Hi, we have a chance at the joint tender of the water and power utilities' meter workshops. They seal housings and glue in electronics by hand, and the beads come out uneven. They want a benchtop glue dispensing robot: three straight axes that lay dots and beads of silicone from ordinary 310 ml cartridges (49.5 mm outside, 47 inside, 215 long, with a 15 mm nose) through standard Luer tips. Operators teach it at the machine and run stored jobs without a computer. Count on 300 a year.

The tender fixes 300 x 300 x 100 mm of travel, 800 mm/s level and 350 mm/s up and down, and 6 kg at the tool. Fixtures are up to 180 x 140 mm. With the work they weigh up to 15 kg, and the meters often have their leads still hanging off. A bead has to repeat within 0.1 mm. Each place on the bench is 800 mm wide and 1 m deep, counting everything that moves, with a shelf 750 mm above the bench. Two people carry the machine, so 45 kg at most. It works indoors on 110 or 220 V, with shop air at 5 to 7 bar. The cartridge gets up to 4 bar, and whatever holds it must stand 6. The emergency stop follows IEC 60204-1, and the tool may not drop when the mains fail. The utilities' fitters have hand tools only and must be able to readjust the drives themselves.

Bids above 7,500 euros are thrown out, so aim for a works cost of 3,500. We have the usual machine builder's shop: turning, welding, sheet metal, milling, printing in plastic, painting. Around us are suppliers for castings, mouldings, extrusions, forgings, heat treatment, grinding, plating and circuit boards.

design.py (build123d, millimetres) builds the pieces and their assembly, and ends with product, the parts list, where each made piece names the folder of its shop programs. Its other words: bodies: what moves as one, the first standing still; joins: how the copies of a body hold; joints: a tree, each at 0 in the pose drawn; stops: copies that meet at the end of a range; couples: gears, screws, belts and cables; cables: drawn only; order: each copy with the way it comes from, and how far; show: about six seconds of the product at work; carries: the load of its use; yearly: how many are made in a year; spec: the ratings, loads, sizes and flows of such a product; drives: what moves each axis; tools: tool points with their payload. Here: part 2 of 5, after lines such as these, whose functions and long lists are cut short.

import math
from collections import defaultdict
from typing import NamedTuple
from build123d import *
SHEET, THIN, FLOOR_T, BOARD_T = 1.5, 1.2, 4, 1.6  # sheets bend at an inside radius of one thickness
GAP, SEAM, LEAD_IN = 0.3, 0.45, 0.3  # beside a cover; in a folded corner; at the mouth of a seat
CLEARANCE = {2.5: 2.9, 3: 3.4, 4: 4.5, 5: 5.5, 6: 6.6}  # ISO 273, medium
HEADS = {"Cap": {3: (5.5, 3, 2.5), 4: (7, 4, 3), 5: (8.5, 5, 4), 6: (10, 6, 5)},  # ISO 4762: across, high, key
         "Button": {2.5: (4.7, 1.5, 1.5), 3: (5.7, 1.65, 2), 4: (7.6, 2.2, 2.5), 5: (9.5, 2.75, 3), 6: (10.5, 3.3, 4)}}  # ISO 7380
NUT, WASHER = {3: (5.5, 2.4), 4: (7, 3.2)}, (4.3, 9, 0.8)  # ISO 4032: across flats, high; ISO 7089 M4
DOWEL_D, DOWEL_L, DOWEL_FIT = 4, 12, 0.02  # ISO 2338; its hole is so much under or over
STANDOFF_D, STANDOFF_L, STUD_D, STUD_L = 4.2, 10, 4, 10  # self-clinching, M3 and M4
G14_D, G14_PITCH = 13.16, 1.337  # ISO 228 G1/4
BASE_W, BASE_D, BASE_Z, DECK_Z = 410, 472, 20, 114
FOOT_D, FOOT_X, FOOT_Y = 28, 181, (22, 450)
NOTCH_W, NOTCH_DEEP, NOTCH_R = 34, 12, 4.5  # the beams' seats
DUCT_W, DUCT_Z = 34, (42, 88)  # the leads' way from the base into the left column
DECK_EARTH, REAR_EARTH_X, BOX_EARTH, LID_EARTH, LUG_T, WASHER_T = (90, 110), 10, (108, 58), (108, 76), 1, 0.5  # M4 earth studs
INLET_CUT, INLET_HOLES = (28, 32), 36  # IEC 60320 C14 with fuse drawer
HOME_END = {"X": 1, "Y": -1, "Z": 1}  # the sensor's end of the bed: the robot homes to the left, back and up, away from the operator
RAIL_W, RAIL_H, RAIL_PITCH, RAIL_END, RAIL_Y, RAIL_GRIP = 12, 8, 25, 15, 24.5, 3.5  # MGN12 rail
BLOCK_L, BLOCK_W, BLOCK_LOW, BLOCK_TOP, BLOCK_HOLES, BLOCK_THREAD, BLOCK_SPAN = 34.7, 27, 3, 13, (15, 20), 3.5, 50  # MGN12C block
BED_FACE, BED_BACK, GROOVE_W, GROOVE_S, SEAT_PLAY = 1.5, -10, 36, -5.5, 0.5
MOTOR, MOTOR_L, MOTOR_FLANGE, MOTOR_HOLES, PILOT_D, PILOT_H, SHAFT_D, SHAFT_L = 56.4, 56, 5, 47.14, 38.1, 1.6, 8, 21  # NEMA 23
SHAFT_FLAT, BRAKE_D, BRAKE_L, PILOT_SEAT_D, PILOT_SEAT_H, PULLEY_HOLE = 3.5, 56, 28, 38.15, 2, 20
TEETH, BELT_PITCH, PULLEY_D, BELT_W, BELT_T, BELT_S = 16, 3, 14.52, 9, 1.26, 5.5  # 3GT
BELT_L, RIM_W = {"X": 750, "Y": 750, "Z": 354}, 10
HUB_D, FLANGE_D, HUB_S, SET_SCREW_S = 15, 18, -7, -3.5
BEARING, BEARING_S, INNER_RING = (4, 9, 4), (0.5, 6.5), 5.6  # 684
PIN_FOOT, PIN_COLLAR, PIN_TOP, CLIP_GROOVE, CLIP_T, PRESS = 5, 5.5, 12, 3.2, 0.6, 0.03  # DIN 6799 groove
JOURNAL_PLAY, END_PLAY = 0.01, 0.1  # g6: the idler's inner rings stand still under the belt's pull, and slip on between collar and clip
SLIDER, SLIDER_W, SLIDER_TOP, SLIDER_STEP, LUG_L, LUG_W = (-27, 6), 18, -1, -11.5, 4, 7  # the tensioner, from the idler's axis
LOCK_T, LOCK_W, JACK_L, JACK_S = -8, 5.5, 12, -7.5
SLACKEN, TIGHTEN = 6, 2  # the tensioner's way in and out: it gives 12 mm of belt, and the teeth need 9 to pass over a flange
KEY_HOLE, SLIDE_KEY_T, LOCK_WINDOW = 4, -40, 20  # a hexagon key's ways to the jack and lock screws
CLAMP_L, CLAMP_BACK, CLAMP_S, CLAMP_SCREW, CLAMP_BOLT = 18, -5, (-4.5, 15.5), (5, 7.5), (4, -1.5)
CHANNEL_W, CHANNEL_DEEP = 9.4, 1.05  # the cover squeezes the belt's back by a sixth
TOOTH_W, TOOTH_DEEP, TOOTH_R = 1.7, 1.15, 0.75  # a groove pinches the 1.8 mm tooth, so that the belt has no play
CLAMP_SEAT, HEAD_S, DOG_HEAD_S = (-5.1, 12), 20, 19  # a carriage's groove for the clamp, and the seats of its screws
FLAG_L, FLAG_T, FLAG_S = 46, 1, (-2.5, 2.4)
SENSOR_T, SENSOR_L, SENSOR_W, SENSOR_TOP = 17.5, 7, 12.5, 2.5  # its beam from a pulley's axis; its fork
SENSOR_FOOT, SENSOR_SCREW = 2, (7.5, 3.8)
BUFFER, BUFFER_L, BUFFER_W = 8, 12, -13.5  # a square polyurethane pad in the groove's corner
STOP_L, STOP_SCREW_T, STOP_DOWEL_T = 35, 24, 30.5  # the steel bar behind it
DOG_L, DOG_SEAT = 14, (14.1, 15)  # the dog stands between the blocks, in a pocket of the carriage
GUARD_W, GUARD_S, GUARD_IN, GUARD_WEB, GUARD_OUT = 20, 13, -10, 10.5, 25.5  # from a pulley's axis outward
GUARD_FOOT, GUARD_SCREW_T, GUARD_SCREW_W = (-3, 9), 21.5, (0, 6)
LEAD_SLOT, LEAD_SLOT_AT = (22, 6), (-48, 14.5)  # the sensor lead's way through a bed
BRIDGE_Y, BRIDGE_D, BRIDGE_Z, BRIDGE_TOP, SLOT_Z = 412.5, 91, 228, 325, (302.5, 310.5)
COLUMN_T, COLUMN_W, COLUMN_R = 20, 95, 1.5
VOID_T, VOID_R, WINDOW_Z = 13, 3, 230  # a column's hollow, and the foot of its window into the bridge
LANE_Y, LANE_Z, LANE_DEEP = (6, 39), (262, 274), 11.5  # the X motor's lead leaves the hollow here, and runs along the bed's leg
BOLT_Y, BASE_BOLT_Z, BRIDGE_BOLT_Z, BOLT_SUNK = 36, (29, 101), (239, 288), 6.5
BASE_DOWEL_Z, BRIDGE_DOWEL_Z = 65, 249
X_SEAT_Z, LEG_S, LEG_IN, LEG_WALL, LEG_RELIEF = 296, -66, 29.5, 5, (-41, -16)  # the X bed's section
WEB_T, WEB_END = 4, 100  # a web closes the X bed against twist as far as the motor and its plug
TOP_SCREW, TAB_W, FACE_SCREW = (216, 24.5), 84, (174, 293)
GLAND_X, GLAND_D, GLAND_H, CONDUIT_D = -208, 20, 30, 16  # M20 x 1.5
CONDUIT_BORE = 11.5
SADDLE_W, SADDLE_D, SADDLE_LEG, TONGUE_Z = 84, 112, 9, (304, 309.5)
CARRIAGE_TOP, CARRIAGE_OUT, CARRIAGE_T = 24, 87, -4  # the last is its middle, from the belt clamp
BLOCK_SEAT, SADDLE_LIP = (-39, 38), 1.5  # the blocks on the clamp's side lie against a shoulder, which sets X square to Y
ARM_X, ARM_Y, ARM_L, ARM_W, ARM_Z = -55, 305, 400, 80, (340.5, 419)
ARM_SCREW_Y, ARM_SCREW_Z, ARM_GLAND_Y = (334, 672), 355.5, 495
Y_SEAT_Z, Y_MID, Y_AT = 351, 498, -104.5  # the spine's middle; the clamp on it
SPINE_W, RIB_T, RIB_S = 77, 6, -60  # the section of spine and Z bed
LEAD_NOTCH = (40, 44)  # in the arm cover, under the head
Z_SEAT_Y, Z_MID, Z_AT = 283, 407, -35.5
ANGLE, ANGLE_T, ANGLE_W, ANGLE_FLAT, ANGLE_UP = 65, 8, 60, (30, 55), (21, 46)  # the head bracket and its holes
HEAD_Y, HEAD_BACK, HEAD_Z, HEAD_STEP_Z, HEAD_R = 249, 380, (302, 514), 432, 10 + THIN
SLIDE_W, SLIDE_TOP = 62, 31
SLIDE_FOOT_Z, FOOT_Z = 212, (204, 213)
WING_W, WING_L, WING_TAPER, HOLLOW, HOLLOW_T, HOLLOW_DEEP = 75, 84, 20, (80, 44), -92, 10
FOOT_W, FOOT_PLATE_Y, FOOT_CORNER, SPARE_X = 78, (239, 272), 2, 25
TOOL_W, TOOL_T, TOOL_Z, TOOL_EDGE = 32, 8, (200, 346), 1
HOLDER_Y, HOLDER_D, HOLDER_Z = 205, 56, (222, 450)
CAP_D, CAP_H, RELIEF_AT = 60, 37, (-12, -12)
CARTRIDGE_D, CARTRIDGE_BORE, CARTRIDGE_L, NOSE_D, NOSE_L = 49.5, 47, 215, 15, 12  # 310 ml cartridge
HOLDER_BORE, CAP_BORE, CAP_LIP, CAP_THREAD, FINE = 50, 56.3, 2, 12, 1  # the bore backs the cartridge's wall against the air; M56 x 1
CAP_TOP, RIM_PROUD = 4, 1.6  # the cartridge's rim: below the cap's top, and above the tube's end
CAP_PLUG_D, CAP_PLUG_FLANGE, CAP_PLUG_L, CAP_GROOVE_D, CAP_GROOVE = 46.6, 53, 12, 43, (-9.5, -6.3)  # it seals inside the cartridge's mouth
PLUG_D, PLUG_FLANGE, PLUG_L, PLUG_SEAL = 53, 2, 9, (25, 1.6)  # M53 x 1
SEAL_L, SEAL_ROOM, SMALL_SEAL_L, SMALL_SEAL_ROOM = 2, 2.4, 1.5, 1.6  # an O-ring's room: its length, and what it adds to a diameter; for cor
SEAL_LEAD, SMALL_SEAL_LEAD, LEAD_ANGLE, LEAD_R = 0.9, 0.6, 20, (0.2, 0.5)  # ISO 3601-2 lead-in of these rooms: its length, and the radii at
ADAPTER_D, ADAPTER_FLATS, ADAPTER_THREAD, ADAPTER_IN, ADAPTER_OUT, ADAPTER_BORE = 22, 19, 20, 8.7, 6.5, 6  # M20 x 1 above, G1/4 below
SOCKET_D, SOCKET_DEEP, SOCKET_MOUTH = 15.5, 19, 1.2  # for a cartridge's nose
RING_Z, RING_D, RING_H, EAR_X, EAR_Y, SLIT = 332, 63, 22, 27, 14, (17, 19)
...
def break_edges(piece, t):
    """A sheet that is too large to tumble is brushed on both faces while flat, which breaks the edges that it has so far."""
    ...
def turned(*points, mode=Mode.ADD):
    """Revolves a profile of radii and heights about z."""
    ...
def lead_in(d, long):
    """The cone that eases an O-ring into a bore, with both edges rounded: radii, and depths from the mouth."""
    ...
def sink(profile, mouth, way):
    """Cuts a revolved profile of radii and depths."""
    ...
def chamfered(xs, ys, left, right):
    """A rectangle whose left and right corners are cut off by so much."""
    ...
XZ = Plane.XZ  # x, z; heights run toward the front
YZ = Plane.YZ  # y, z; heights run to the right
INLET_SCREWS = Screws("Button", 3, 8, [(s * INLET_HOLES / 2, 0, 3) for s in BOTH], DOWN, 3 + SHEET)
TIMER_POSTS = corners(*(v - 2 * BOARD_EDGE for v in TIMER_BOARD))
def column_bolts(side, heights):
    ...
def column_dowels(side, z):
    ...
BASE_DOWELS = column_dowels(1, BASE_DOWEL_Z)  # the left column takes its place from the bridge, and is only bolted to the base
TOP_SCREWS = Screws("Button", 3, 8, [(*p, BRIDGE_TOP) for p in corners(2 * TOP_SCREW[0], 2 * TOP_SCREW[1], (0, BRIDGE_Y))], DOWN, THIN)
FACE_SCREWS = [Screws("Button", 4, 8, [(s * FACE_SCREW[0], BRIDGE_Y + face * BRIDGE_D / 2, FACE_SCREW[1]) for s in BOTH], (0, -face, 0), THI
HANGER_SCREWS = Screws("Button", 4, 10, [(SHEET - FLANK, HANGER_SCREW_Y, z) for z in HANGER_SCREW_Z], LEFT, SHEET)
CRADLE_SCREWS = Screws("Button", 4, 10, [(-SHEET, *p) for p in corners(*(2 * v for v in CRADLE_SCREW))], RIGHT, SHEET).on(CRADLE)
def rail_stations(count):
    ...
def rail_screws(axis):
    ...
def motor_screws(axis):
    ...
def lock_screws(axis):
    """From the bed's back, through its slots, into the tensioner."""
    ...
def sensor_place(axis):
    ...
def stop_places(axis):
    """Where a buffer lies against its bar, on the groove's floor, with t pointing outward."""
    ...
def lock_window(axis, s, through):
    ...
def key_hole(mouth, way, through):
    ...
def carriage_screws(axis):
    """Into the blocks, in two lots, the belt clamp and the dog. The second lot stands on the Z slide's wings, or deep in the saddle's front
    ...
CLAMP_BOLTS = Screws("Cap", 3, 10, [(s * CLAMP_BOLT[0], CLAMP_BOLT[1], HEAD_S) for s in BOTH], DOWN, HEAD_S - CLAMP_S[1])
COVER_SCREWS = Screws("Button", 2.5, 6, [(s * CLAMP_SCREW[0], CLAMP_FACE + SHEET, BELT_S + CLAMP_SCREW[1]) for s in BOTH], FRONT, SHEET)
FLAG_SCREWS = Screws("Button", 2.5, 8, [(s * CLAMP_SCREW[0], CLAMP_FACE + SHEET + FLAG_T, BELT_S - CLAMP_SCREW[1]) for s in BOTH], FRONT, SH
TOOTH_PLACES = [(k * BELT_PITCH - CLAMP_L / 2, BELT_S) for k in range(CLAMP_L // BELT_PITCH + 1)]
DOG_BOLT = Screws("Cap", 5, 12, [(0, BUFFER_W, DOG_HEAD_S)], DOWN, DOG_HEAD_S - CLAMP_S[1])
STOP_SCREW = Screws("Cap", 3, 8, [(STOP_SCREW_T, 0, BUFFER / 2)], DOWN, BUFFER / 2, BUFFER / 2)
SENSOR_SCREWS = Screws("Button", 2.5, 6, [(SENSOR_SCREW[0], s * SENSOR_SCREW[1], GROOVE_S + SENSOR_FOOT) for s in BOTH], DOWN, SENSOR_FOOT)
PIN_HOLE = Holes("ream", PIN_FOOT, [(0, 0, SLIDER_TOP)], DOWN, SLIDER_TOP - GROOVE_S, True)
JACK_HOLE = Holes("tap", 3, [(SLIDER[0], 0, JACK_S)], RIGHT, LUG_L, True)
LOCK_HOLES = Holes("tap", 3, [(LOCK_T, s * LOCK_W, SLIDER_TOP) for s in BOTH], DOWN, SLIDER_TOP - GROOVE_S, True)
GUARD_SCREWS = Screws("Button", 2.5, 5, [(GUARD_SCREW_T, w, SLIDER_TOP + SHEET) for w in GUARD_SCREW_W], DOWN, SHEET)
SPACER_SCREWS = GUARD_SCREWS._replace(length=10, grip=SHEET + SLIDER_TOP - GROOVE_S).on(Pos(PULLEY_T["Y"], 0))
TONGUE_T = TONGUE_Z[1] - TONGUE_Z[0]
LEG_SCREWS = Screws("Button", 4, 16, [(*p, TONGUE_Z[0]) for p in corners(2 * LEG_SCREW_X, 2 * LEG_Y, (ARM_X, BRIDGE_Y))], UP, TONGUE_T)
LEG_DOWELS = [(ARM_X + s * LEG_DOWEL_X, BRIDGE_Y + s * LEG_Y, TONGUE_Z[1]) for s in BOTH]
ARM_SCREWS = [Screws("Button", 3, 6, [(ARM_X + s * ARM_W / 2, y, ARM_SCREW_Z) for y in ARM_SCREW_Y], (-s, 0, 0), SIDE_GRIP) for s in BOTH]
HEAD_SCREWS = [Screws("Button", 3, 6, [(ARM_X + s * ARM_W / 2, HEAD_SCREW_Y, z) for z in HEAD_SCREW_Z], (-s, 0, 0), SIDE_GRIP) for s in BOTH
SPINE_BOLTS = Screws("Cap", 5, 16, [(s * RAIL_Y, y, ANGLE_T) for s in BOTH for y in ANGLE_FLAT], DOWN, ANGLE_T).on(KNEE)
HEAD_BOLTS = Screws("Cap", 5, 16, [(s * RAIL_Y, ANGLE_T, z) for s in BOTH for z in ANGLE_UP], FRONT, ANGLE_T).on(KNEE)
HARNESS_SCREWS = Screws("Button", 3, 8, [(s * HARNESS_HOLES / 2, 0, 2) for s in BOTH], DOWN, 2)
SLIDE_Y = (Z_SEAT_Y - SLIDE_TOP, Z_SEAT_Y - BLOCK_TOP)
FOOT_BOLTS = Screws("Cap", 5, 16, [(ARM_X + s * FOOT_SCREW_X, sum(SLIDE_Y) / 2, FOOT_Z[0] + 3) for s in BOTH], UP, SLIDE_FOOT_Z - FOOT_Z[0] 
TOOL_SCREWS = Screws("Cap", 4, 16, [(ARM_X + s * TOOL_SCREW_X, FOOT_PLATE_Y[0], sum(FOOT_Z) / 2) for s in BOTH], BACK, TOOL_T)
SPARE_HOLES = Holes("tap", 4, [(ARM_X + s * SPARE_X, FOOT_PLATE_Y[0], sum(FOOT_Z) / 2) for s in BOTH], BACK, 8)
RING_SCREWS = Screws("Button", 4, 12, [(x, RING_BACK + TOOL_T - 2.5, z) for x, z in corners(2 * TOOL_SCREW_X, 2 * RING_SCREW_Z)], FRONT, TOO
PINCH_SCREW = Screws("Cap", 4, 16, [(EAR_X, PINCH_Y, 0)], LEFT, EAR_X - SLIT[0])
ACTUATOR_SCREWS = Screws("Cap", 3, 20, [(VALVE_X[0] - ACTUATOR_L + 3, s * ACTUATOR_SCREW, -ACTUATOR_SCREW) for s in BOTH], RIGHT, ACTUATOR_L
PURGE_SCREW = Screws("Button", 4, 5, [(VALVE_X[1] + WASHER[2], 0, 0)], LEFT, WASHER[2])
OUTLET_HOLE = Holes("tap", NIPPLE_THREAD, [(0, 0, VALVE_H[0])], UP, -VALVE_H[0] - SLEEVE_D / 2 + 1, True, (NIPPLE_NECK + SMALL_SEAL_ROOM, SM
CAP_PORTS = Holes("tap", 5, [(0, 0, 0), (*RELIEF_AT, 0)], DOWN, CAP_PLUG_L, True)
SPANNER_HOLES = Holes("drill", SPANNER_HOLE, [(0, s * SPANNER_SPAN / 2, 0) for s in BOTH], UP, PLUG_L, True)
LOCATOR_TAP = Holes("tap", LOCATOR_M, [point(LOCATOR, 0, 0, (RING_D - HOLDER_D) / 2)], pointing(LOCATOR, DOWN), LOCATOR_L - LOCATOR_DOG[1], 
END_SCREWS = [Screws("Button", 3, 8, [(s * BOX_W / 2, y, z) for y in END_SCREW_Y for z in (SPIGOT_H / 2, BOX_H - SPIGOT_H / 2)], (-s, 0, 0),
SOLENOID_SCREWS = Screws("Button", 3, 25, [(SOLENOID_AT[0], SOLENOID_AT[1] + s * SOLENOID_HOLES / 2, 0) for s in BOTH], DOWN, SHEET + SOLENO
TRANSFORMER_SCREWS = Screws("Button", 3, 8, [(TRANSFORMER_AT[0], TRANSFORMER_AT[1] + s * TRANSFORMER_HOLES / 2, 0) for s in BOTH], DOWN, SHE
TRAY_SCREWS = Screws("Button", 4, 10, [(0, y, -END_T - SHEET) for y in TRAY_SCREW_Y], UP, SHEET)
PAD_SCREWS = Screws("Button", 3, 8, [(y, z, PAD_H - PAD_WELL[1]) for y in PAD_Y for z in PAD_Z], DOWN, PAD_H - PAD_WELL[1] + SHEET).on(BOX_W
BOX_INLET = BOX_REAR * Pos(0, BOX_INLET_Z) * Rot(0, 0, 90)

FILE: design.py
# ---------------------------------------------------------------- made pieces: bridge
def column_holes(side):
    """In its outer face, its inner face and its top."""
    inner = [dowel_holes(BASE_DOWELS + column_dowels(side, BRIDGE_DOWEL_Z), (side, 0, 0)).side(side), (CRADLE_SCREWS if side > 0 else HANGER_SCREWS).tapped()]
    outer = [column_bolts(side, BASE_BOLT_Z + BRIDGE_BOLT_Z).clear()]
    if side > 0:  # the key's way to the X belt's jack screw, behind the pendant's handle
        outer.append(key_hole((FLANK + COLUMN_T, BRIDGE_Y, X_SEAT_Z + JACK_S), LEFT, COLUMN_T))
    return [[h.seen_from(COLUMN[side]) for h in group] for group in (outer, inner, [TOP_SCREWS.tapped().side(side)])]


def column_section(side):
    return between((0, side * COLUMN_T), across(COLUMN_W), COLUMN_R) - oblong(VOID_T, DUCT_W, (side * COLUMN_T / 2, 0), r=VOID_R)


def column_windows():
    """The left column's duct, window and lane, each with its depth."""
    return ((between(across(DUCT_W), DUCT_Z, NOTCH_R), COLUMN_T / 4), (between(across(DUCT_W), (WINDOW_Z, COLUMN_TOP + 2 * NOTCH_R), NOTCH_R), COLUMN_T / 4),
            (between(LANE_Y, LANE_Z, NOTCH_R), LANE_DEEP))


def column(side):
    with BuildPart() as piece:
        pad(column_section(side), (BASE_Z, COLUMN_TOP))
        for window, deep in column_windows() if side < 0 else ():
            cut(window, (-deep, 0), YZ)
        drill(*sum(column_holes(side), []))
    return piece.part


def make_right_column():
    return column(1)


def make_left_column():
    return column(-1)


def both_halves(half):
    return outline(*half, *((-p[0], *p[1:]) for p in reversed(half)))


def bed_section(*edge):
    """A bed's extruded section, from the corners of its right half that lie outside the belt groove."""
    return both_halves([(GROOVE_W / 2, GROOVE_S, 0.5), (GROOVE_W / 2, BED_FACE), *edge])


def bridge_section():
    out, thin = BED_W / 2, BED_W / 2 - LEG_WALL
    hollow = [(LEG_IN, LEG_S + WEB_T, 0.5), (LEG_IN, LEG_RELIEF[0], 2), (thin, LEG_RELIEF[0], 3), (thin, LEG_RELIEF[1], 3), (LEG_IN, LEG_RELIEF[1], 2), (LEG_IN, BED_BACK, 0.5)]
    return bed_section((out, BED_FACE, 0.5), (out, LEG_S, 1)) - both_halves(hollow)


def arm_section():
    out, rib = SPINE_W / 2, SPINE_W / 2 - RIB_T
    return bed_section((out, BED_FACE, 0.5), (out, RIB_S, 1), (rib, RIB_S, 1), (rib, BED_BACK, 0.5))


SEAT_W = (-RAIL_Y - RAIL_W / 2 - SEAT_PLAY, RAIL_Y + RAIL_W / 2)  # the rail on the clamp's side lies against its shoulder


def bed_holes(axis):
    """In its face, its back, and its edges and ends."""
    floor = GROOVE_S - BED_BACK
    face = [rail_screws(axis).tapped(-BED_BACK), SENSOR_SCREWS.on(sensor_place(axis)).tapped(floor), *(STOP_SCREW.on(p).tapped(floor) for p in stop_places(axis)),
            dowel_holes([point(p, STOP_DOWEL_T, 0, 0) for p in stop_places(axis)], DOWN, tight=True, through=floor)]
    if axis == "Y":
        face.append(SPACER_SCREWS.tapped(floor))
    if axis == "Z":  # in line with the Y belt's jack screw
        face.append(key_hole((Y_SEAT_Z - JACK_S - Z_MID, 0, GROOVE_S), DOWN, floor))
    carried = {"X": [], "Y": [SPINE_BOLTS, HARNESS_SCREWS.on(HARNESS_AT)], "Z": [HEAD_BOLTS]}[axis]
    back = [motor_screws(axis).tapped(-BED_BACK), *(s.tapped(-BED_BACK).seen_from(AXIS[axis]) for s in carried)]
    ends = [h for s in BOTH for h in (column_bolts(s, BRIDGE_BOLT_Z).tapped(), dowel_holes(column_dowels(s, BRIDGE_DOWEL_Z), (-s, 0, 0), tight=True))]
    edges = {"X": [s.tapped() for s in FACE_SCREWS] + ends, "Y": [s.tapped() for s in ARM_SCREWS], "Z": [s.tapped(RIB_T) for s in HEAD_SCREWS]}[axis]
    return face, back, [h.seen_from(AXIS[axis]) for h in edges]


def lead_slot_at(axis):
    return HOME_END[axis] * (PULLEY_T[axis] + LEAD_SLOT_AT[0]), LEAD_SLOT_AT[1]


def lug_notch(axis):
    return between((-BED_HALF[axis] - LUG_W, JACK_T - PULLEY_T[axis]), across(LUG_W + 0.2), 1.6)


def lock_slots(axis):
    return slot(CLEARANCE[3] + SLACKEN + TIGHTEN, CLEARANCE[3], *((t + (SLACKEN - TIGHTEN) / 2, w) for t, w, _ in lock_screws(axis).heads))


def bed_features(axis, section):
    """What the three beds share: rail seats, motor seat, the tensioner's notch and slots, and the holes."""
    half, motor = BED_HALF[axis], (PULLEY_T[axis], 0)
    pad(section, (-half, half), YZ)
    cut(between((-half, half), SEAT_W), (0, BED_FACE))
    cut(disc(PULLEY_HOLE, motor), (BED_BACK, GROOVE_S))
    cut(disc(PILOT_SEAT_D, motor), (BED_BACK, BED_BACK + PILOT_SEAT_H))
    with Locations((*motor, BED_BACK + LEAD_IN / 2)):
        Cone(PILOT_SEAT_D / 2 + LEAD_IN, PILOT_SEAT_D / 2, LEAD_IN, mode=Mode.SUBTRACT)
    cut(lug_notch(axis) + lock_slots(axis), (BED_BACK, GROOVE_S))
    if axis != "X":
        cut(slot(*LEAD_SLOT, lead_slot_at(axis)), (BED_BACK, GROOVE_S))
    drill(*sum(bed_holes(axis), []))


def motor_window():
    return between((WEB_END, BED_HALF["X"] + 10), (-LEG_IN, LEG_IN), 9)


WEB_HOLE = lock_window("X", LEG_S + WEB_T, WEB_T)


def make_x_bed():
    with BuildPart() as piece:
        bed_features("X", bridge_section())
        cut(motor_window(), (LEG_S, LEG_S + WEB_T + 1))
        drill(WEB_HOLE)
    return piece.part


def make_bridge_top_cover(brushed=True):
    half, end = BRIDGE_D / 2, FLANK - GAP
    with BuildPart() as piece:
        pad(bent(THIN, (half, SLOT_Z[1]), (half, BRIDGE_TOP), (-half, BRIDGE_TOP), (-half, SLOT_Z[1])), (-end, end), YZ)
        pad(oblong(BASE_W + 2 * COLUMN_T, TAB_W, r=COLUMN_R), (COLUMN_TOP, BRIDGE_TOP))
        if brushed:
            break_edges(piece, THIN)
        cut(disc(GLAND_D + 0.4, (GLAND_X, 0)), (COLUMN_TOP, BRIDGE_TOP))
        drill(TOP_SCREWS.clear(), place=BRIDGE)
    return piece.part


def make_bridge_lower_cover(brushed=True):
    half, end = BRIDGE_D / 2, FLANK - GAP
    with BuildPart() as piece:
        pad(bent(THIN, (-half, SLOT_Z[0]), (-half, BRIDGE_Z), (half, BRIDGE_Z), (half, SLOT_Z[0])), (-end, end), YZ)
        if brushed:
            break_edges(piece, THIN)
        drill(*(s.clear() for s in FACE_SCREWS), place=BRIDGE)
    return piece.part


TONGUE_S = tuple(z - X_SEAT_Z for z in TONGUE_Z)
CARRIAGE_HOLES = [*(s.clear() for s in carriage_screws("X")), dowel_holes(LEG_DOWELS, DOWN, through=TONGUE_T).seen_from(CARRIAGE["X"]), LEG_SCREWS.clear().seen_from(CARRIAGE["X"])]


def dog_seat():
    return oblong(*DOG_SEAT, (0, BUFFER_W), r=3.2)


CARRIAGE_SPAN = (CARRIAGE_T - SADDLE_W / 2, CARRIAGE_T + SADDLE_W / 2)


def make_carriage():
    """It rides under the bridge's top cover, and its tongues reach out through the two slots."""
    with BuildPart() as piece:
        pad(between(CARRIAGE_SPAN, across(SADDLE_D)), TONGUE_S)
        pad(between(CARRIAGE_SPAN, across(CARRIAGE_OUT)), (TONGUE_S[1], CARRIAGE_TOP))
        cut(between(CARRIAGE_SPAN, BLOCK_SEAT), (TONGUE_S[0], BLOCK_TOP))
        cut(between(CARRIAGE_SPAN, CLAMP_SEAT) + dog_seat(), (BLOCK_TOP, CLAMP_S[1]))
        drill(*CARRIAGE_HOLES)
    return piece.part


SADDLE_T = BRIDGE_Y - Y_MID - Y_AT  # its middle, from the belt clamp
SADDLE_SPAN = (SADDLE_T - SADDLE_D / 2, SADDLE_T + SADDLE_D / 2)
SADDLE_GROOVE = (-GUARD_W / 2 - 1, CLAMP_SEAT[1])  # it seats the belt clamp, and passes over the guards
SADDLE_HOLES = [*(s.clear() for s in carriage_screws("Y")), *(h.seen_from(CARRIAGE["Y"]) for h in (dowel_holes(LEG_DOWELS, UP, tight=True), LEG_SCREWS.tapped()))]


def make_saddle():
    with BuildPart() as piece:
        pad(between(SADDLE_SPAN, across(SADDLE_W)), (BLOCK_TOP - SADDLE_LIP, SADDLE_FOOT))
        cut(oblong(SADDLE_D - 2 * SADDLE_LEG, SADDLE_W, (SADDLE_T, 0)), (CARRIAGE_TOP, SADDLE_FOOT))
        cut(between(SADDLE_SPAN, BLOCK_SEAT), (BLOCK_TOP - SADDLE_LIP, BLOCK_TOP))
        cut(between(SADDLE_SPAN, SADDLE_GROOVE) + dog_seat(), (BLOCK_TOP, CLAMP_S[1]))
        drill(*SADDLE_HOLES)
    return piece.part


# ---------------------------------------------------------------- made pieces: drive module
TENSIONER_HOLES = [PIN_HOLE, LOCK_HOLES, GUARD_SCREWS.on(ABOUT).tapped(SLIDER_TOP - GROOVE_S)]


def slider_outline():
    """Its tail is narrow, and leaves room for a sensor."""
    half = SLIDER_W / 2
    return outline((SLIDER[0], -half, 2), (SLIDER[1], -half, 2), (SLIDER[1], half, 2), (SLIDER_STEP, half, 2), (SLIDER_STEP, LUG_W / 2, 2.2), (SLIDER[0], LUG_W / 2, 1.6))


def slider_lug():
    return between((SLIDER[0], SLIDER[0] + LUG_L), across(LUG_W), 1.6)


def make_tensioner():
    with BuildPart() as piece:
        pad(slider_outline(), (GROOVE_S, SLIDER_TOP))
        pad(slider_lug(), (BED_BACK, GROOVE_S))
        drill(*TENSIONER_HOLES, JACK_HOLE)
    return piece.part


CLIP_S = BEARING_S[1] + BEARING[2] + END_PLAY
JOURNAL_D = BEARING[0] - JOURNAL_PLAY


def make_idler_pin(spare=0):
    """Hardened and ground; spare is what the lathe leaves a side on foot and journal."""
    foot, collar, journal, groove = (PIN_FOOT + PRESS) / 2 + spare, PIN_COLLAR / 2, JOURNAL_D / 2 + spare, CLIP_GROOVE / 2
    with BuildPart() as piece:
        turned((0, GROOVE_S), (foot - LEAD_IN, GROOVE_S), (foot, GROOVE_S + LEAD_IN), (foot, SLIDER_TOP), (collar, SLIDER_TOP), (collar, BEARING_S[0]), (journal, BEARING_S[0]),
               (journal, CLIP_S), (groove, CLIP_S), (groove, CLIP_S + CLIP_T + 0.05), (journal, CLIP_S + CLIP_T + 0.05), (journal, PIN_TOP - LEAD_IN), (journal - LEAD_IN, PIN_TOP), (0, PIN_TOP))
    return piece.part


CLAMP_TAPS = [s.tapped() for s in (COVER_SCREWS, FLAG_SCREWS)]


def make_belt_clamp():
    """The belt lies in its channel with its teeth in the round grooves."""
    with BuildPart() as groove:
        pad(slot(BELT_W + TOOTH_W, TOOTH_W, turn=90), (-CLAMP_FACE, TOOTH_DEEP - BELT_IN), XZ)
        fillet(groove.edges().group_by(Axis.Y)[0], TOOTH_R)
    with BuildPart() as piece:
        pad(between(across(CLAMP_L), CLAMP_S), (-CLAMP_FACE, -CLAMP_BACK), XZ)
        cut(oblong(CLAMP_L, CHANNEL_W, (0, BELT_S)), (-CLAMP_FACE, -BELT_IN), XZ)
        with Locations(*((t, 0, s) for t, s in TOOTH_PLACES)):
            add(groove.part, mode=Mode.SUBTRACT)
        drill(*CLAMP_TAPS, CLAMP_BOLTS.tapped())
    return piece.part


def make_clamp_cover():
    with BuildPart() as piece:
        pad(between(across(CLAMP_L), CLAMP_S, 1), (-CLAMP_FACE - SHEET, -CLAMP_FACE), XZ)
        drill(COVER_SCREWS.clear(), FLAG_SCREWS.clear())
    return piece.part


def make_home_flag():
    half = CLAMP_L / 2
    with BuildPart() as piece:
        pad(outline((-half, CLAMP_S[0], 1), (half, CLAMP_S[0]), (half + 3, FLAG_S[0]), (FLAG_L, FLAG_S[0]), (FLAG_L, FLAG_S[1]), (-half, FLAG_S[1], 1)),
            (-FLAG_W - FLAG_T / 2, FLAG_T / 2 - FLAG_W), XZ)
        drill(FLAG_SCREWS.clear())
    return piece.part


def make_stop_dog():
    with BuildPart() as piece:
        pad(oblong(DOG_L, BUFFER, (0, BUFFER_W)), CLAMP_S)
        drill(DOG_BOLT.tapped())
    return piece.part


STOP_HOLES = [STOP_SCREW.clear(), dowel_holes([(STOP_DOWEL_T, 0, BUFFER)], DOWN, through=BUFFER)]


def make_buffer_stop():
    """Its dowel takes the blow in shear; the screw only holds it down."""
    with BuildPart() as piece:
        pad(between((0, STOP_L), across(BUFFER)), (0, BUFFER))
        drill(*STOP_HOLES)
    return piece.part


# ---------------------------------------------------------------- made pieces: arm and head
def make_pulley_guard():
    """The arm is open below: this roofs a pulley, so that the belt can't carry a finger into it."""
    with BuildPart() as piece:
        pad(bent(SHEET, (0, GUARD_S), (GUARD_WEB, GUARD_S), (GUARD_WEB, SLIDER_TOP), (GUARD_OUT, SLIDER_TOP)), [-w for w in GUARD_FOOT], XZ)
        pad(between((GUARD_IN, GUARD_WEB - SHEET - GAP), across(GUARD_W), 2), (GUARD_S, GUARD_S + SHEET))
        drill(GUARD_SCREWS.clear())
    return piece.part


def make_arm_spine():
    with BuildPart() as piece:
        bed_features("Y", arm_section())
    return piece.part


LOW_RIB_S = Z_SEAT_Y - ARM_Y
TALL_RIB_T = HEAD_STEP_Z - Z_MID
SPINE_SEAT = (Y_SEAT_Z - BLOCK_TOP - 1 - Z_MID, Y_SEAT_Z - RIB_S - Z_MID)


def make_z_bed():
    """Its ribs are cut down below the motor, and notched: it butts against the spine's milled end, and hangs square on the spine's two ribs."""
    with BuildPart() as piece:
        bed_features("Z", arm_section())
        cut(between((-BED_HALF["Z"], TALL_RIB_T), across(SPINE_W)), (RIB_S, LOW_RIB_S))
        cut(between(SPINE_SEAT, across(SPINE_W)), (LOW_RIB_S, BED_BACK))
    return piece.part

KNEE_HOLES = [SPINE_BOLTS.clear().seen_from(KNEE), HEAD_BOLTS.clear().seen_from(KNEE), lock_window("Y", BED_BACK, ANGLE_T).seen_from(AXIS["Y"].inverse() * KNEE)]


def make_head_bracket():
    with BuildPart() as piece:
        pad(outline((0, 0), (ANGLE, 0), (ANGLE, ANGLE_T), (ANGLE_T, ANGLE_T), (ANGLE_T, ANGLE), (0, ANGLE)), across(ANGLE_W), YZ)
        drill(*KNEE_HOLES)
    return piece.part


def make_arm_cover(brushed=True):
    half, (low, top), front, tail, bend = ARM_W / 2, ARM_Z, ARM_Y + GAP, ARM_Y + ARM_L, 2 * THIN
    with BuildPart() as piece:
        pad(bent(THIN, (half, low), (half, top), (-half, top), (-half, low)), (-front, bend - tail), XZ)
        pad(bent(THIN, (tail, low), (tail, top), (tail - 2 * bend, top)), (bend - half, half - bend), YZ)
        for s in BOTH:
            pad(between((tail - bend, tail), (low, top - bend)), (s * half, s * (half - THIN)), YZ)
        pad(between(across(ARM_W - 2 * THIN - 2 * SEAM), (low, top - bend)), (-tail, THIN - tail), XZ)
        if brushed:
            break_edges(piece, THIN)
        cut(disc(GLAND_D + 0.4, (0, ARM_GLAND_Y)) + oblong(LEAD_NOTCH[0], 2 * LEAD_NOTCH[1], (0, front), r=5), (top - THIN, top))
        drill(*(s.clear() for s in ARM_SCREWS), place=ARM)
    return piece.part


def make_head_cover(brushed=True):
    half, (low, top), inner = ARM_W / 2, HEAD_Z, ARM_W / 2 - THIN
    with BuildPart() as piece:
        pad(outline((-half, HEAD_BACK - THIN), (-half, HEAD_Y, HEAD_R), (half, HEAD_Y, HEAD_R), (half, HEAD_BACK - THIN), (inner, HEAD_BACK - THIN),
                    (inner, HEAD_Y + THIN, HEAD_R - THIN), (-inner, HEAD_Y + THIN, HEAD_R - THIN), (-inner, HEAD_BACK - THIN)), (low, top))
        cut(between((ARM_Y, HEAD_BACK), (low, HEAD_STEP_Z)), (-half, half), YZ)
        if brushed:
            break_edges(piece, THIN)
        drill(*(s.clear() for s in HEAD_SCREWS), place=ARM)
    return piece.part


def make_head_lid():
    """Top and back of the head; it is seam-welded into the head cover and ground flush."""
    inner, top = ARM_W / 2 - THIN, HEAD_Z[1]
    flat = HEAD_BACK - 4 * THIN
    with BuildPart() as piece:
        pad(bent(THIN, (HEAD_BACK, HEAD_STEP_Z), (HEAD_BACK, top), (flat, top)), (-inner, inner), YZ)
        pad(outline((-inner, flat), (-inner, HEAD_Y + THIN, HEAD_R - THIN), (inner, HEAD_Y + THIN, HEAD_R - THIN), (inner, flat)), (top - THIN, top))
    return piece.part


SLIDE_END = SLIDE_FOOT_Z - Z_MID - Z_AT
SLIDE_HOLES = [*(s.clear() for s in carriage_screws("Z")), key_hole((SLIDE_KEY_T, 0, SLIDE_TOP), DOWN, SLIDE_TOP - BLOCK_TOP), FOOT_BOLTS.tapped().seen_from(CARRIAGE["Z"])]


def slide_hollow():
    return oblong(*HOLLOW, (HOLLOW_T, 0), r=7)


def make_z_slide():
    with BuildPart() as piece:
        pad(between((SLIDE_END, WING_L / 2), across(SLIDE_W)), (BLOCK_TOP, SLIDE_TOP))
        wings = [(-WING_L / 2 - WING_TAPER, SLIDE_W / 2), (-WING_L / 2, WING_W / 2), (WING_L / 2, WING_W / 2)]
        pad(outline(*wings, *((t, -w) for t, w in reversed(wings))), (BLOCK_TOP, HEAD_S))
        cut(between((HOLLOW_T, WING_L / 2), CLAMP_SEAT) + dog_seat(), (BLOCK_TOP, CLAMP_S[1]))
        cut(slide_hollow(), (BLOCK_TOP, BLOCK_TOP + HOLLOW_DEEP))
        drill(*SLIDE_HOLES)
    return piece.part


FOOT_D_Y, FOOT_T = FOOT_PLATE_Y[1] - FOOT_PLATE_Y[0], FOOT_Z[1] - FOOT_Z[0]
FOOT_HOLES = [h.seen_from(FOOT) for h in (FOOT_BOLTS.clear(), TOOL_SCREWS.tapped(), SPARE_HOLES)]


def foot_outline():
    return chamfered(across(FOOT_W), (0, FOOT_D_Y), FOOT_CORNER, FOOT_CORNER)


def tool_notch():
    return oblong(TOOL_W + 0.2, 2 * TOOL_T, r=1.6)


def make_slide_foot():
    """The slide stands against its step, the tool plate in its notch."""
    with BuildPart() as piece:
        pad(foot_outline(), (0, FOOT_T))
        cut(between(across(FOOT_W), (SLIDE_Y[0] - FOOT_PLATE_Y[0], FOOT_D_Y)), (SLIDE_FOOT_Z - FOOT_Z[0], FOOT_T))
        cut(tool_notch(), (0, FOOT_T))
        drill(*FOOT_HOLES)
    return piece.part


TOOL_HOLES = [s.clear().seen_from(FOOT) for s in (TOOL_SCREWS, RING_SCREWS)]


def make_tool_plate():
    with BuildPart() as piece:
        pad(between(across(TOOL_W), [z - FOOT_Z[0] for z in TOOL_Z], 4), (-TOOL_T, 0), XZ)
        chamfer(piece.edges().group_by(Axis.Y)[-1], TOOL_EDGE)
        drill(*TOOL_HOLES)
    return piece.part


# ---------------------------------------------------------------- made pieces: cartridge holder and valve
RING_BORE = HOLDER_D + RING_PLAY
RING_HOLES = [RING_SCREWS.tapped(RING_BACK - HOLDER_D / 2 + 3).seen_from(RING), PINCH_SCREW._replace(grip=EAR_X - SLIT[1]).clear(), PINCH_SCREW.tapped(), LOCATOR_TAP]


def ring_outline():
    with BuildSketch(mode=Mode.PRIVATE) as sketch:
        Circle(RING_D / 2)
        add(between((-TOOL_W / 2, EAR_X), (EAR_Y, RING_BACK)))
        fillet(sketch.vertices().filter_by(lambda v: 0 < v.Y < RING_BACK - 1), RING_R)
    return sketch.sketch


def make_holder_clamp():
    bore = RING_BORE / 2
    with BuildPart() as piece:
        pad(ring_outline(), across(RING_H))
        turned((0, -RING_H / 2), (bore + LEAD_IN, -RING_H / 2), (bore, LEAD_IN - RING_H / 2), (bore, RING_H / 2 - LEAD_IN), (bore + LEAD_IN, RING_H / 2), (0, RING_H / 2), mode=Mode.SUBTRACT)
        cut(between(SLIT, (EAR_Y, RING_BACK)), across(RING_H))
        drill(*RING_HOLES)
    return piece.part


PLUG_THREAD = PLUG_L - PLUG_FLANGE + 3
LOCATOR_GROOVE_D = HOLDER_D - 2 * (LOCATOR_DOG[1] + LOCATOR_PLAY)
LOCATOR_GROOVE = [RING_Z - HOLDER_Z[0] - PLUG_FLANGE + z for z in across(LOCATOR_DOG[0] + LOCATOR_PLAY)]


def make_holder_tube():
    out, bore, thread = HOLDER_D / 2, HOLDER_BORE / 2, PLUG_D / 2
    with BuildPart() as piece:
        turned((thread, 0), (out, 0), (out, TUBE_L - LEAD_IN), (out - LEAD_IN, TUBE_L), (bore + LEAD_IN, TUBE_L), (bore, TUBE_L - LEAD_IN), (bore, PLUG_THREAD), (thread, PLUG_THREAD))
        cut(disc(RING_D) - disc(LOCATOR_GROOVE_D), LOCATOR_GROOVE)
    return piece.part


CAP_RELIEF, CAP_MOUTH = 4, (CAP_BORE + 1.2, 1.5)


def make_holder_cap():
    """A union nut: it draws the cap plug down onto the cartridge's rim, and turns without seal or hose."""
    out, bore, thread, hole = CAP_D / 2, CAP_BORE / 2, HOLDER_D / 2, CARTRIDGE_BORE / 2
    start = -CAP_LIP - CAP_RELIEF
    with BuildPart() as piece:
        turned((hole, 0), (out - 1, 0), (out, -1), (out, -CAP_H), (CAP_MOUTH[0] / 2, -CAP_H), (bore, CAP_MOUTH[1] - CAP_H), (bore, start - CAP_THREAD), (thread, start - CAP_THREAD),
               (thread, start), (bore, start), (bore, -CAP_LIP), (hole, -CAP_LIP))
    return piece.part


def make_cap_plug():
    """The air stays inside the cartridge, and at 4 bar presses its shoulder onto the seal below with 540 N."""
    out, flange, groove = CAP_PLUG_D / 2, CAP_PLUG_FLANGE / 2, CAP_GROOVE_D / 2
    with BuildPart() as piece:
        turned((0, 0), (out - LEAD_IN, 0), (out, -LEAD_IN), (out, -CAP_LIP), (flange, -CAP_LIP), (flange, -CAP_TOP), (out, -CAP_TOP), (out, CAP_GROOVE[1]), (groove, CAP_GROOVE[1]),
               (groove, CAP_GROOVE[0]), (out, CAP_GROOVE[0]), (out, 1 - CAP_PLUG_L), (out - 1, -CAP_PLUG_L), (0, -CAP_PLUG_L))
        drill(CAP_PORTS)
    return piece.part


ADAPTER_GLAND, INLET_GLAND = (round(d + SEAL_ROOM, 1) for d in ADAPTER_NECKS)
OUTLET_GLAND = OUTLET_HOLE.sunk[0]


def make_holder_plug():
    out, thread, relief, hole, seal = HOLDER_D / 2, PLUG_D / 2, PLUG_NECK / 2, ADAPTER_THREAD / 2, PLUG_SEAL[0] / 2
    neck, gland = PLUG_FLANGE + SEAL_L, ADAPTER_GLAND / 2
    with BuildPart() as piece:
        turned((gland, 0), (out, 0), (out, PLUG_FLANGE), (relief, PLUG_FLANGE), (relief, neck), (thread, neck), (thread, PLUG_L - 0.6), (thread - 0.6, PLUG_L), (seal, PLUG_L),
               (seal, PLUG_L - PLUG_SEAL[1]), (hole, PLUG_L - PLUG_SEAL[1]), (hole, SEAL_L), (gland, SEAL_L))
        sink(lead_in(ADAPTER_GLAND, SEAL_LEAD), (0, 0, 0), UP)
        drill(SPANNER_HOLES)
    return piece.part


FLATS_Z = (-ADAPTER_H, -ADAPTER_H + 8)


def make_valve_adapter():
    """Its upper end is the inner wall of the groove for the seal under the cartridge's shoulder."""
    out, upper, lower = ADAPTER_D / 2, ADAPTER_THREAD / 2, G14_D / 2
    (up_d, low_d), end = ADAPTER_NECKS, -ADAPTER_H - ADAPTER_OUT
    with BuildPart() as piece:
        turned((ADAPTER_BORE / 2, end), (lower - 0.8, end), (lower, end + 0.8), (lower, -ADAPTER_H - SEAL_L), (low_d / 2, -ADAPTER_H - SEAL_L), (low_d / 2, -ADAPTER_H), (out, -ADAPTER_H), (out, 0),
               (up_d / 2, 0), (up_d / 2, SEAL_L), (upper, SEAL_L), (upper, ADAPTER_IN - 0.6), (upper - 0.6, ADAPTER_IN), (SOCKET_D / 2 + SOCKET_MOUTH, ADAPTER_IN),
               (SOCKET_D / 2, ADAPTER_IN - SOCKET_MOUTH), (SOCKET_D / 2, ADAPTER_IN - SOCKET_DEEP), (ADAPTER_BORE / 2, ADAPTER_IN - SOCKET_DEEP))
        cut(oblong(ADAPTER_D, 4, *((0, s * (ADAPTER_FLATS / 2 + 2)) for s in BOTH)), FLATS_Z)
    return piece.part


INLET_CORE, INLET_FLOOR = 11.8, VALVE_H[1] - INLET_DEEP - 2.2
SLEEVE_CORE, SLEEVE_FLOOR = SLEEVE_D - 0.2, SLEEVE_X[1] + 0.6
VALVE_HOLES = [OUTLET_HOLE, ACTUATOR_SCREWS.tapped(), PURGE_SCREW.tapped(VALVE_X[1] - SLEEVE_FLOOR)]


def make_valve_body():
    with BuildPart() as piece:
        pad(chamfered(VALVE_X, across(VALVE_W), 0, VALVE_CORNER), VALVE_H)
        chamfer(piece.edges().filter_by(Plane.XY).filter_by(lambda e: e.center().X > VALVE_X[0]), VALVE_EDGE)
        cut(disc(INLET_GLAND), (VALVE_H[1] - SEAL_L, VALVE_H[1]))
        cut(disc(G14_D), (VALVE_H[1] - INLET_DEEP, VALVE_H[1]))
        cut(disc(INLET_CORE), (INLET_FLOOR, VALVE_H[1]))
        cut(disc(PASSAGE), (0, INLET_FLOOR))
        cut(disc(SLEEVE_CORE), (VALVE_X[0], SLEEVE_FLOOR), YZ)
        drill(Holes("ream", SLEEVE_D, [(VALVE_X[0], 0, 0)], RIGHT, SLEEVE_X[1] - VALVE_X[0], True), *VALVE_HOLES)
        sink(lead_in(INLET_GLAND, SEAL_LEAD), (0, 0, VALVE_H[1]), DOWN)
        sink(lead_in(OUTLET_GLAND, SMALL_SEAL_LEAD), (0, 0, VALVE_H[0]), UP)
    return piece.part


LUER_ROOT, LUER_END = LUER_D + LUER_TAPER * LUER_L, -NOSE_END - LUER_L
NOSE_NECK_Z = (-NIPPLE_COLLAR - NOSE_RELIEF[1], -NIPPLE_COLLAR)


def make_needle_nipple():
    out, thread, neck, bore, nose, nose_neck = NIPPLE_D / 2, NIPPLE_THREAD / 2, NIPPLE_NECK / 2, NIPPLE_BORE / 2, NOSE_THREAD / 2, NOSE_RELIEF[0] / 2
    with BuildPart() as piece:
        turned((bore, LUER_END), (LUER_D / 2, LUER_END), (LUER_ROOT / 2, -NOSE_END), (nose - 0.4, -NOSE_END), (nose, 0.4 - NOSE_END), (nose, NOSE_NECK_Z[0]), (nose_neck, NOSE_NECK_Z[0]),
               (nose_neck, NOSE_NECK_Z[1]), (out, NOSE_NECK_Z[1]), (out, 0), (neck, 0), (neck, SMALL_SEAL_L), (thread, SMALL_SEAL_L), (thread, NIPPLE_IN - 0.6), (thread - 0.6, NIPPLE_IN), (bore, NIPPLE_IN))
        cut(oblong(NIPPLE_D, 4, *((0, s * (NIPPLE_FLATS / 2 + 2)) for s in BOTH)), (-NIPPLE_COLLAR, 0))
    return piece.part


TIP_MOUTH = LUER_END + round((LUER_MOUTH - LUER_D) / LUER_TAPER, 1)
TIP_SEAT = TIP_MOUTH - TIP_FLANGE[1]
TIP_NUT_TOP, TIP_NUT_END, TIP_NUT_BORE = -NIPPLE_COLLAR - NUT_GAP, TIP_SEAT - NUT_LIP, TIP_HUB_D + 0.2


def make_tip_nut():
    """It is knurled. Its lip draws the tip onto the nipple's cone, and keeps it there against the glue's pressure."""
    out, thread, bore = NIPPLE_D / 2, NOSE_THREAD / 2, TIP_NUT_BORE / 2
    with BuildPart() as piece:
        turned((bore, TIP_NUT_END), (out - 0.5, TIP_NUT_END), (out, TIP_NUT_END + 0.5), (out, TIP_NUT_TOP), (thread, TIP_NUT_TOP), (thread, TIP_SEAT), (bore, TIP_SEAT))
    return piece.part


# ---------------------------------------------------------------- made pieces: dispense controller, tray and cradles
def make_controller_chassis(brushed=True):
    half, skin = BOX_W / 2, (-SHEET, 0)
    with BuildPart() as piece:
        pad(bent(SHEET, (-half, 0), (half, 0), (half, BOX_D), (-half, BOX_D)), (0, BOX_H))
        if brushed:
            break_edges(piece, SHEET)
        cut(oblong(*SWITCH_CUT, SWITCH_AT), skin, BOX_FRONT)
        cut(disc(LAMP_D + 0.1, LAMP_AT), skin, BOX_FRONT)
        for digits, at in WHEELS.items():
            cut(oblong(WHEEL_W, digits * WHEEL_PITCH, at), skin, BOX_FRONT)
        cut(disc(BULKHEAD_D + 0.2, *((x, COUPLING_Z) for x in COUPLING_X)) + disc(REGULATOR_NECK + 0.4, (0, REGULATOR_Z)) + disc(GAUGE_CASE + 0.4, (0, GAUGE_Z)), skin, BOX_FRONT)
        cut(disc(BULKHEAD_D + 0.2, *((0, z) for z in (AIR_IN_Z, TRIGGER_Z, AIR_OUT_Z))), skin, BOX_REAR)
        cut(oblong(*INLET_CUT, r=2), skin, BOX_INLET)
        cut(disc(STANDOFF_D, *((TIMER_AT[0] + y, TIMER_AT[1] + z) for y, z in TIMER_POSTS)), skin, BOX_WALL)
        cut(disc(STUD_D, BOX_EARTH, LID_EARTH), skin, BOX_WALL)
        drill(END_SCREWS[1].clear(), SOLENOID_SCREWS.clear(), TRANSFORMER_SCREWS.clear(), PAD_SCREWS.clear(), INLET_SCREWS.on(BOX_INLET).clear())
    return piece.part


def make_controller_lid(brushed=True):
    with BuildPart() as piece:
        pad(between((SHEET + GAP, BOX_D - SHEET - GAP), (0, BOX_H), 0.5), (-BOX_W / 2, SHEET - BOX_W / 2), YZ)
        if brushed:
            break_edges(piece, SHEET)
        cut(disc(STUD_D, LID_EARTH), (-BOX_W / 2, SHEET - BOX_W / 2), YZ)
        drill(END_SCREWS[0].clear())
    return piece.part


END_HOLES = [h._replace(mouths=[p for p in h.mouths if p[2] < SPIGOT_H]) for h in (s.tapped() for s in END_SCREWS)]
TRAY_TAPS = TRAY_SCREWS.tapped(END_T + SPIGOT_H)


def end_features():
    """What the controller's two ends share: the plate, and the spigot that chassis and lid are screwed to."""
    spigot, middle = (BOX_W - 2 * SHEET, BOX_D - 2 * SHEET - 2 * GAP), (0, BOX_D / 2)
    pad(oblong(BOX_W + 2 * END_LIP, BOX_D + 2 * END_LIP, middle, r=2), (-END_T, 0))
    pad(oblong(*spigot, middle, r=2), (0, SPIGOT_H))
    cut(oblong(*(v - 2 * SPIGOT_WALL for v in spigot), middle, r=4), (0, SPIGOT_H))
    drill(*END_HOLES)


def make_controller_end():
    with BuildPart() as piece:
        end_features()
        cut(oblong(BOX_W + 2 * END_LIP - 2 * END_RIM, BOX_D + 2 * END_LIP - 2 * END_RIM, (0, BOX_D / 2), r=4), (-END_T, END_RECESS - END_T))
    return piece.part


def make_controller_foot():
    with BuildPart() as piece:
        end_features()
        drill(TRAY_TAPS)
    return piece.part


def make_controller_tray():
    wall, bend = -FLANK - COLUMN_T, 2 * SHEET
    with BuildPart() as piece:
        pad(bent(SHEET, (TRAY_X, TRAY_Z + TRAY_WALL), (TRAY_X, TRAY_Z), (wall, TRAY_Z), (wall, TRAY_Z + TRAY_WALL)), (-TRAY_Y[0] - bend, bend - TRAY_Y[1]), XZ)
        pad(bent(SHEET, (TRAY_Y[0], TRAY_Z + TRAY_LIP), (TRAY_Y[0], TRAY_Z), (TRAY_Y[1], TRAY_Z), (TRAY_Y[1], TRAY_Z + TRAY_LIP)), (TRAY_X + bend, wall - bend), YZ)
        drill(TRAY_SCREWS.on(BOX).clear())
    return piece.part


def make_tray_hanger():
    """It wraps round the left column's back, and its tail is spot-welded to the tray."""
    back, wall = BRIDGE_Y + COLUMN_W / 2 + GAP + SHEET, SHEET - FLANK - COLUMN_T
    with BuildPart() as piece:
        pad(bent(SHEET, (SHEET - FLANK, HANGER_Y[0]), (SHEET - FLANK, back), (wall, back), (wall, HANGER_Y[1])), HANGER_Z)
        drill(HANGER_SCREWS.clear())
    return piece.part


def make_pendant_cradle():
    front, side = -COLUMN_W / 2 - GAP - SHEET, -PENDANT_W / 2 - 0.5 - SHEET
    jog, lip = COLUMN_T + GAP + SHEET, PENDANT_X - FLANK + PENDANT_T + 0.5 + SHEET
    with BuildPart() as piece:
        pad(bent(SHEET, (-SHEET, front + CRADLE_IN), (-SHEET, front), (jog, front), (jog, side), (lip, side), (lip, side + CRADLE_LIP)), across(CRADLE_Z[1] - CRADLE_Z[0]))
        drill(CRADLE_SCREWS.clear(), place=CRADLE)
    return piece.part


# ---------------------------------------------------------------- bought pieces: standard parts
def make_screw(kind, m, length):
    d, high, key = HEADS[kind][m]
    crown = [(d / 2, 0.9 * high), (0.45 * d, high)] if kind == "Cap" else [(d / 2, 0.15 * high), (0.45 * d, 0.4 * high), (0.35 * d, 0.75 * high), (0.25 * d, high)]
    with BuildPart() as piece:
        turned((0, -length), (0.38 * m, -length), (m / 2, 0.12 * m - length), (m / 2, 0), (d / 2, 0), *crown, (0, high))
        cut(hexagon(key), (0.45 * high, high))
    return piece.part


def make_set_screw(length):
    with BuildPart() as piece:
        turned((0, -length), (1.15, -length), (1.5, 0.35 - length), (1.5, 0), (0, 0))
        cut(hexagon(1.5), (-1.5, 0))
    return piece.part


def make_locating_screw():
    (dog, long), out = LOCATOR_DOG, LOCATOR_M / 2
    with BuildPart() as piece:
        turned((0, -long), (dog / 2, -long), (dog / 2, 0), (out, 0.6), (out, LOCATOR_L - long), (0, LOCATOR_L - long))
        cut(hexagon(2), (LOCATOR_L - long - 1.5, LOCATOR_L - long))
    return piece.part


def make_nut(m):
    flats, high = NUT[m]
    with BuildPart() as piece:
        pad(hexagon(flats) - disc(m), (0, high))
    return piece.part


def make_dowel():
    with BuildPart() as piece:
        pad(disc(DOWEL_D), (0, DOWEL_L))
        chamfer(piece.edges().filter_by(GeomType.CIRCLE), 0.4)
    return piece.part


def ring(bore, outside, span):
    with BuildPart() as piece:
        pad(disc(outside) - disc(bore), span)
    return piece.part


def make_e_clip():
    with BuildPart() as piece:
        pad(disc(7) - disc(CLIP_GROOVE) - oblong(4, 2.7, (2, 0)), (0, CLIP_T))
    return piece.part


O_RINGS = {"Cap seal": (42.5, 2.65), "Shoulder seal": (20, 2), "Adapter seal": (18, 1.5), "Inlet seal": (11, 1.5), "Stem seal": (6, 1.5), "Nipple seal": (4.5, 1)}


def make_o_ring(bore, cord):
    with BuildPart() as piece:
        Torus((bore + cord) / 2, cord / 2)
    return piece.part


def make_pad():
    hole, well, floor = CLEARANCE[3] / 2, PAD_WELL[0] / 2, PAD_H - PAD_WELL[1]
    with BuildPart() as piece:
        turned((hole, 0), (PAD_D / 2, 0), (PAD_D / 2 - 0.5, PAD_H, 1), (well, PAD_H), (well, floor), (hole, floor))
    return piece.part


def make_cable_tie():
    """Pulled tight round two tubes, which carry it."""
    with BuildPart() as piece:
        pad(slot(2 * TUBE_D + 2, TUBE_D + 2) + oblong(4, 3, (0, TUBE_D / 2 + 2)) - slot(2 * TUBE_D - 0.4, TUBE_D - 0.4), across(4.8))
    return piece.part


def make_rubber_foot():
    high = BASE_Z - FLOOR_T
    with BuildPart() as piece:
        turned((6, 0), (FOOT_D / 2 - 2, 0, 2), (FOOT_D / 2, high), (2.2, high), (2.2, high - 8), (6, high - 8))
    return piece.part


BUNG_L, BUNG_FLANGE, BUNG_RIBS = 12, (2, 1.5), (3, 6, 9)  # shuts a column's hollow from below


def make_column_plug():
    """Its ribs stand 0.5 proud when free, and are drawn as the column folds them."""
    lap, thick = BUNG_FLANGE
    with BuildPart() as piece:
        pad(oblong(VOID_T + 2 * lap, DUCT_W + 2 * lap, r=VOID_R + lap), (-thick, 0))
        pad(oblong(VOID_T - 2, DUCT_W - 2, r=VOID_R - 1) - oblong(VOID_T - 5, DUCT_W - 5, r=1), (0, BUNG_L))
        for z in BUNG_RIBS:
            pad(oblong(VOID_T + 0.06, DUCT_W + 0.06, r=VOID_R) - oblong(VOID_T - 5, DUCT_W - 5, r=1), (z, z + 1))
    return piece.part


NUTS = {12: (1, 14, 3), 16: (1, 19, 3), 20: (1.5, 25, 5), 30: (1.5, 35, 5), 36: (1, 39, 4)}  # panel nuts: pitch, across flats, high


def make_panel_nut(d):
    _, flats, high = NUTS[d]
    with BuildPart() as piece:
        pad((hexagon(flats) & disc(flats + 3)) - disc(d), (0, high))
    return piece.part


# ---------------------------------------------------------------- bought pieces: drive module
def rail_grooves(play):
    return oblong(2 - 2 * play, 1.6 - 2 * play, *((s * RAIL_W / 2, RAIL_H - 2.2) for s in BOTH))


def make_rail(count):
    half = (count - 1) * RAIL_PITCH / 2 + RAIL_END
    with BuildPart() as piece:
        pad(between(across(RAIL_W), (0, RAIL_H)) - rail_grooves(0), (-half, half), YZ)
        drill(Holes("drill", 3.5, [(t, 0, RAIL_H) for t in rail_stations(count)], DOWN, RAIL_H, True, (6, RAIL_H - RAIL_GRIP)))
    return piece.part


def make_guide_block():
    """Its balls are drawn as ribs."""
    with BuildPart() as piece:
        pad(between(across(BLOCK_W - 1), (BLOCK_LOW, BLOCK_TOP - 0.5)), across(BLOCK_L), YZ)
        pad(between(across(BLOCK_W), (BLOCK_LOW, BLOCK_TOP)), across(21.7), YZ)
        cut(between(across(RAIL_W + 0.08), (0, RAIL_H + 0.04)) - rail_grooves(0.04), across(BLOCK_L), YZ)
        cut(disc(3, *corners(*BLOCK_HOLES)), (BLOCK_TOP - BLOCK_THREAD, BLOCK_TOP))
    return piece.part


ROTOR_D, ROTOR_S, PLUG_S, PLUG_OUT = 30, (-48, -8), -48.5, 12


def make_stator():
    with BuildPart() as piece:
        pad(oblong(MOTOR, MOTOR, r=4), (-MOTOR_FLANGE, 0))
        pad(oblong(MOTOR, MOTOR) - oblong(20, 20, *corners(MOTOR, MOTOR), r=4), (-MOTOR_L, -MOTOR_FLANGE))
        pad(disc(PILOT_D), (0, PILOT_H))
        pad(oblong(16, 7, (0, PLUG_S)), (MOTOR / 2, MOTOR / 2 + PLUG_OUT), YZ)
        cut(disc(ROTOR_D + 0.4), (ROTOR_S[0] - 0.05, ROTOR_S[1] + 0.05))
        cut(disc(SHAFT_D + 0.06), (-MOTOR_L, PILOT_H))
        cut(disc(CLEARANCE[4], *corners(MOTOR_HOLES, MOTOR_HOLES)), (-MOTOR_FLANGE, 0))
    return piece.part


def make_rotor(tail):
    with BuildPart() as piece:
        pad(disc(SHAFT_D), (-MOTOR_L - tail, SHAFT_L))
        pad(disc(ROTOR_D), ROTOR_S)
        cut(oblong(2, SHAFT_D, (SHAFT_FLAT + 1, 0)) + oblong(SHAFT_D, 2, (0, SHAFT_FLAT + 1)), (3, SHAFT_L))
    return piece.part


def make_brake():
    with BuildPart() as piece:
        turned((SHAFT_D / 2 + 0.03, -MOTOR_L), (BRAKE_D / 2, -MOTOR_L), (BRAKE_D / 2, -MOTOR_L - BRAKE_L, 2), (SHAFT_D / 2 + 0.03, -MOTOR_L - BRAKE_L))
    return piece.part


def toothed_rim():
    with BuildSketch(mode=Mode.PRIVATE) as sketch:
        Circle(PULLEY_D / 2)
        with PolarLocations(PULLEY_D / 2 - 0.25, TEETH):
            Circle(0.9, mode=Mode.SUBTRACT)
    return sketch.sketch


RIM_S = (BELT_S - RIM_W / 2, BELT_S + RIM_W / 2)


def make_pulley():
    with BuildPart() as piece:
        pad(disc(HUB_D), (HUB_S, RIM_S[0]))
        pad(disc(FLANGE_D), (RIM_S[0] - 1, RIM_S[0]))
        pad(toothed_rim(), RIM_S)
        pad(disc(FLANGE_D), (RIM_S[1], RIM_S[1] + 1))
        cut(disc(SHAFT_D + 0.02), (HUB_S, RIM_S[1] + 1))
        for way in (RIGHT, BACK):
            cut(disc(3), (0, HUB_D), frame((0, 0, SET_SCREW_S), way))
    return piece.part


def make_idler():
    with BuildPart() as piece:
        pad(disc(FLANGE_D), (RIM_S[0] - 1, RIM_S[0]))
        pad(toothed_rim(), RIM_S)
        pad(disc(FLANGE_D), (RIM_S[1], RIM_S[1] + 1))
        cut(disc(BEARING[1] - 0.01), (RIM_S[0] - 1, BEARING_S[0] + BEARING[2]))
        cut(disc(BEARING[1] - 0.01), (BEARING_S[1], RIM_S[1] + 1))
        cut(disc(BEARING[1] - 1), RIM_S)
    return piece.part


def make_belt(centres):
    """Drawn as its corded back without the teeth."""
    with BuildPart() as piece:
        pad(slot(centres + 2 * BELT_OUT, 2 * BELT_OUT) - slot(centres + 2 * BELT_IN, 2 * BELT_IN), (BELT_S - BELT_W / 2, BELT_S + BELT_W / 2))
    return piece.part

def make_home_sensor():
    foot = GROOVE_S + SENSOR_FOOT
    with BuildPart() as piece:
        pad(between((-SENSOR_L / 2, SENSOR_SCREW[0] + 3), across(SENSOR_W)), (GROOVE_S, foot))
        pad(oblong(SENSOR_L, SENSOR_W) - oblong(SENSOR_L, 4), (foot, SENSOR_TOP))
        drill(SENSOR_SCREWS.clear())
    return piece.part


def make_buffer():
    with BuildPart() as piece:
        pad(between((-BUFFER_L, 0), across(BUFFER)), (0, BUFFER))
    return piece.part


def make_gland():
    with BuildPart() as piece:
        pad(hexagon(24) & disc(26.5), (0, 6))
        pad(hexagon(25) & disc(28), (10, 24))
        turned((0, -9), (GLAND_D / 2, -9), (GLAND_D / 2, 0), (11, 0), (11, 10), (12.4, 10), (12.4, GLAND_H, 4), (0, GLAND_H))
        cut(disc(CONDUIT_BORE), (-9, GLAND_H))
        cut(disc(CONDUIT_D + 0.2), (9, GLAND_H))
    return piece.part
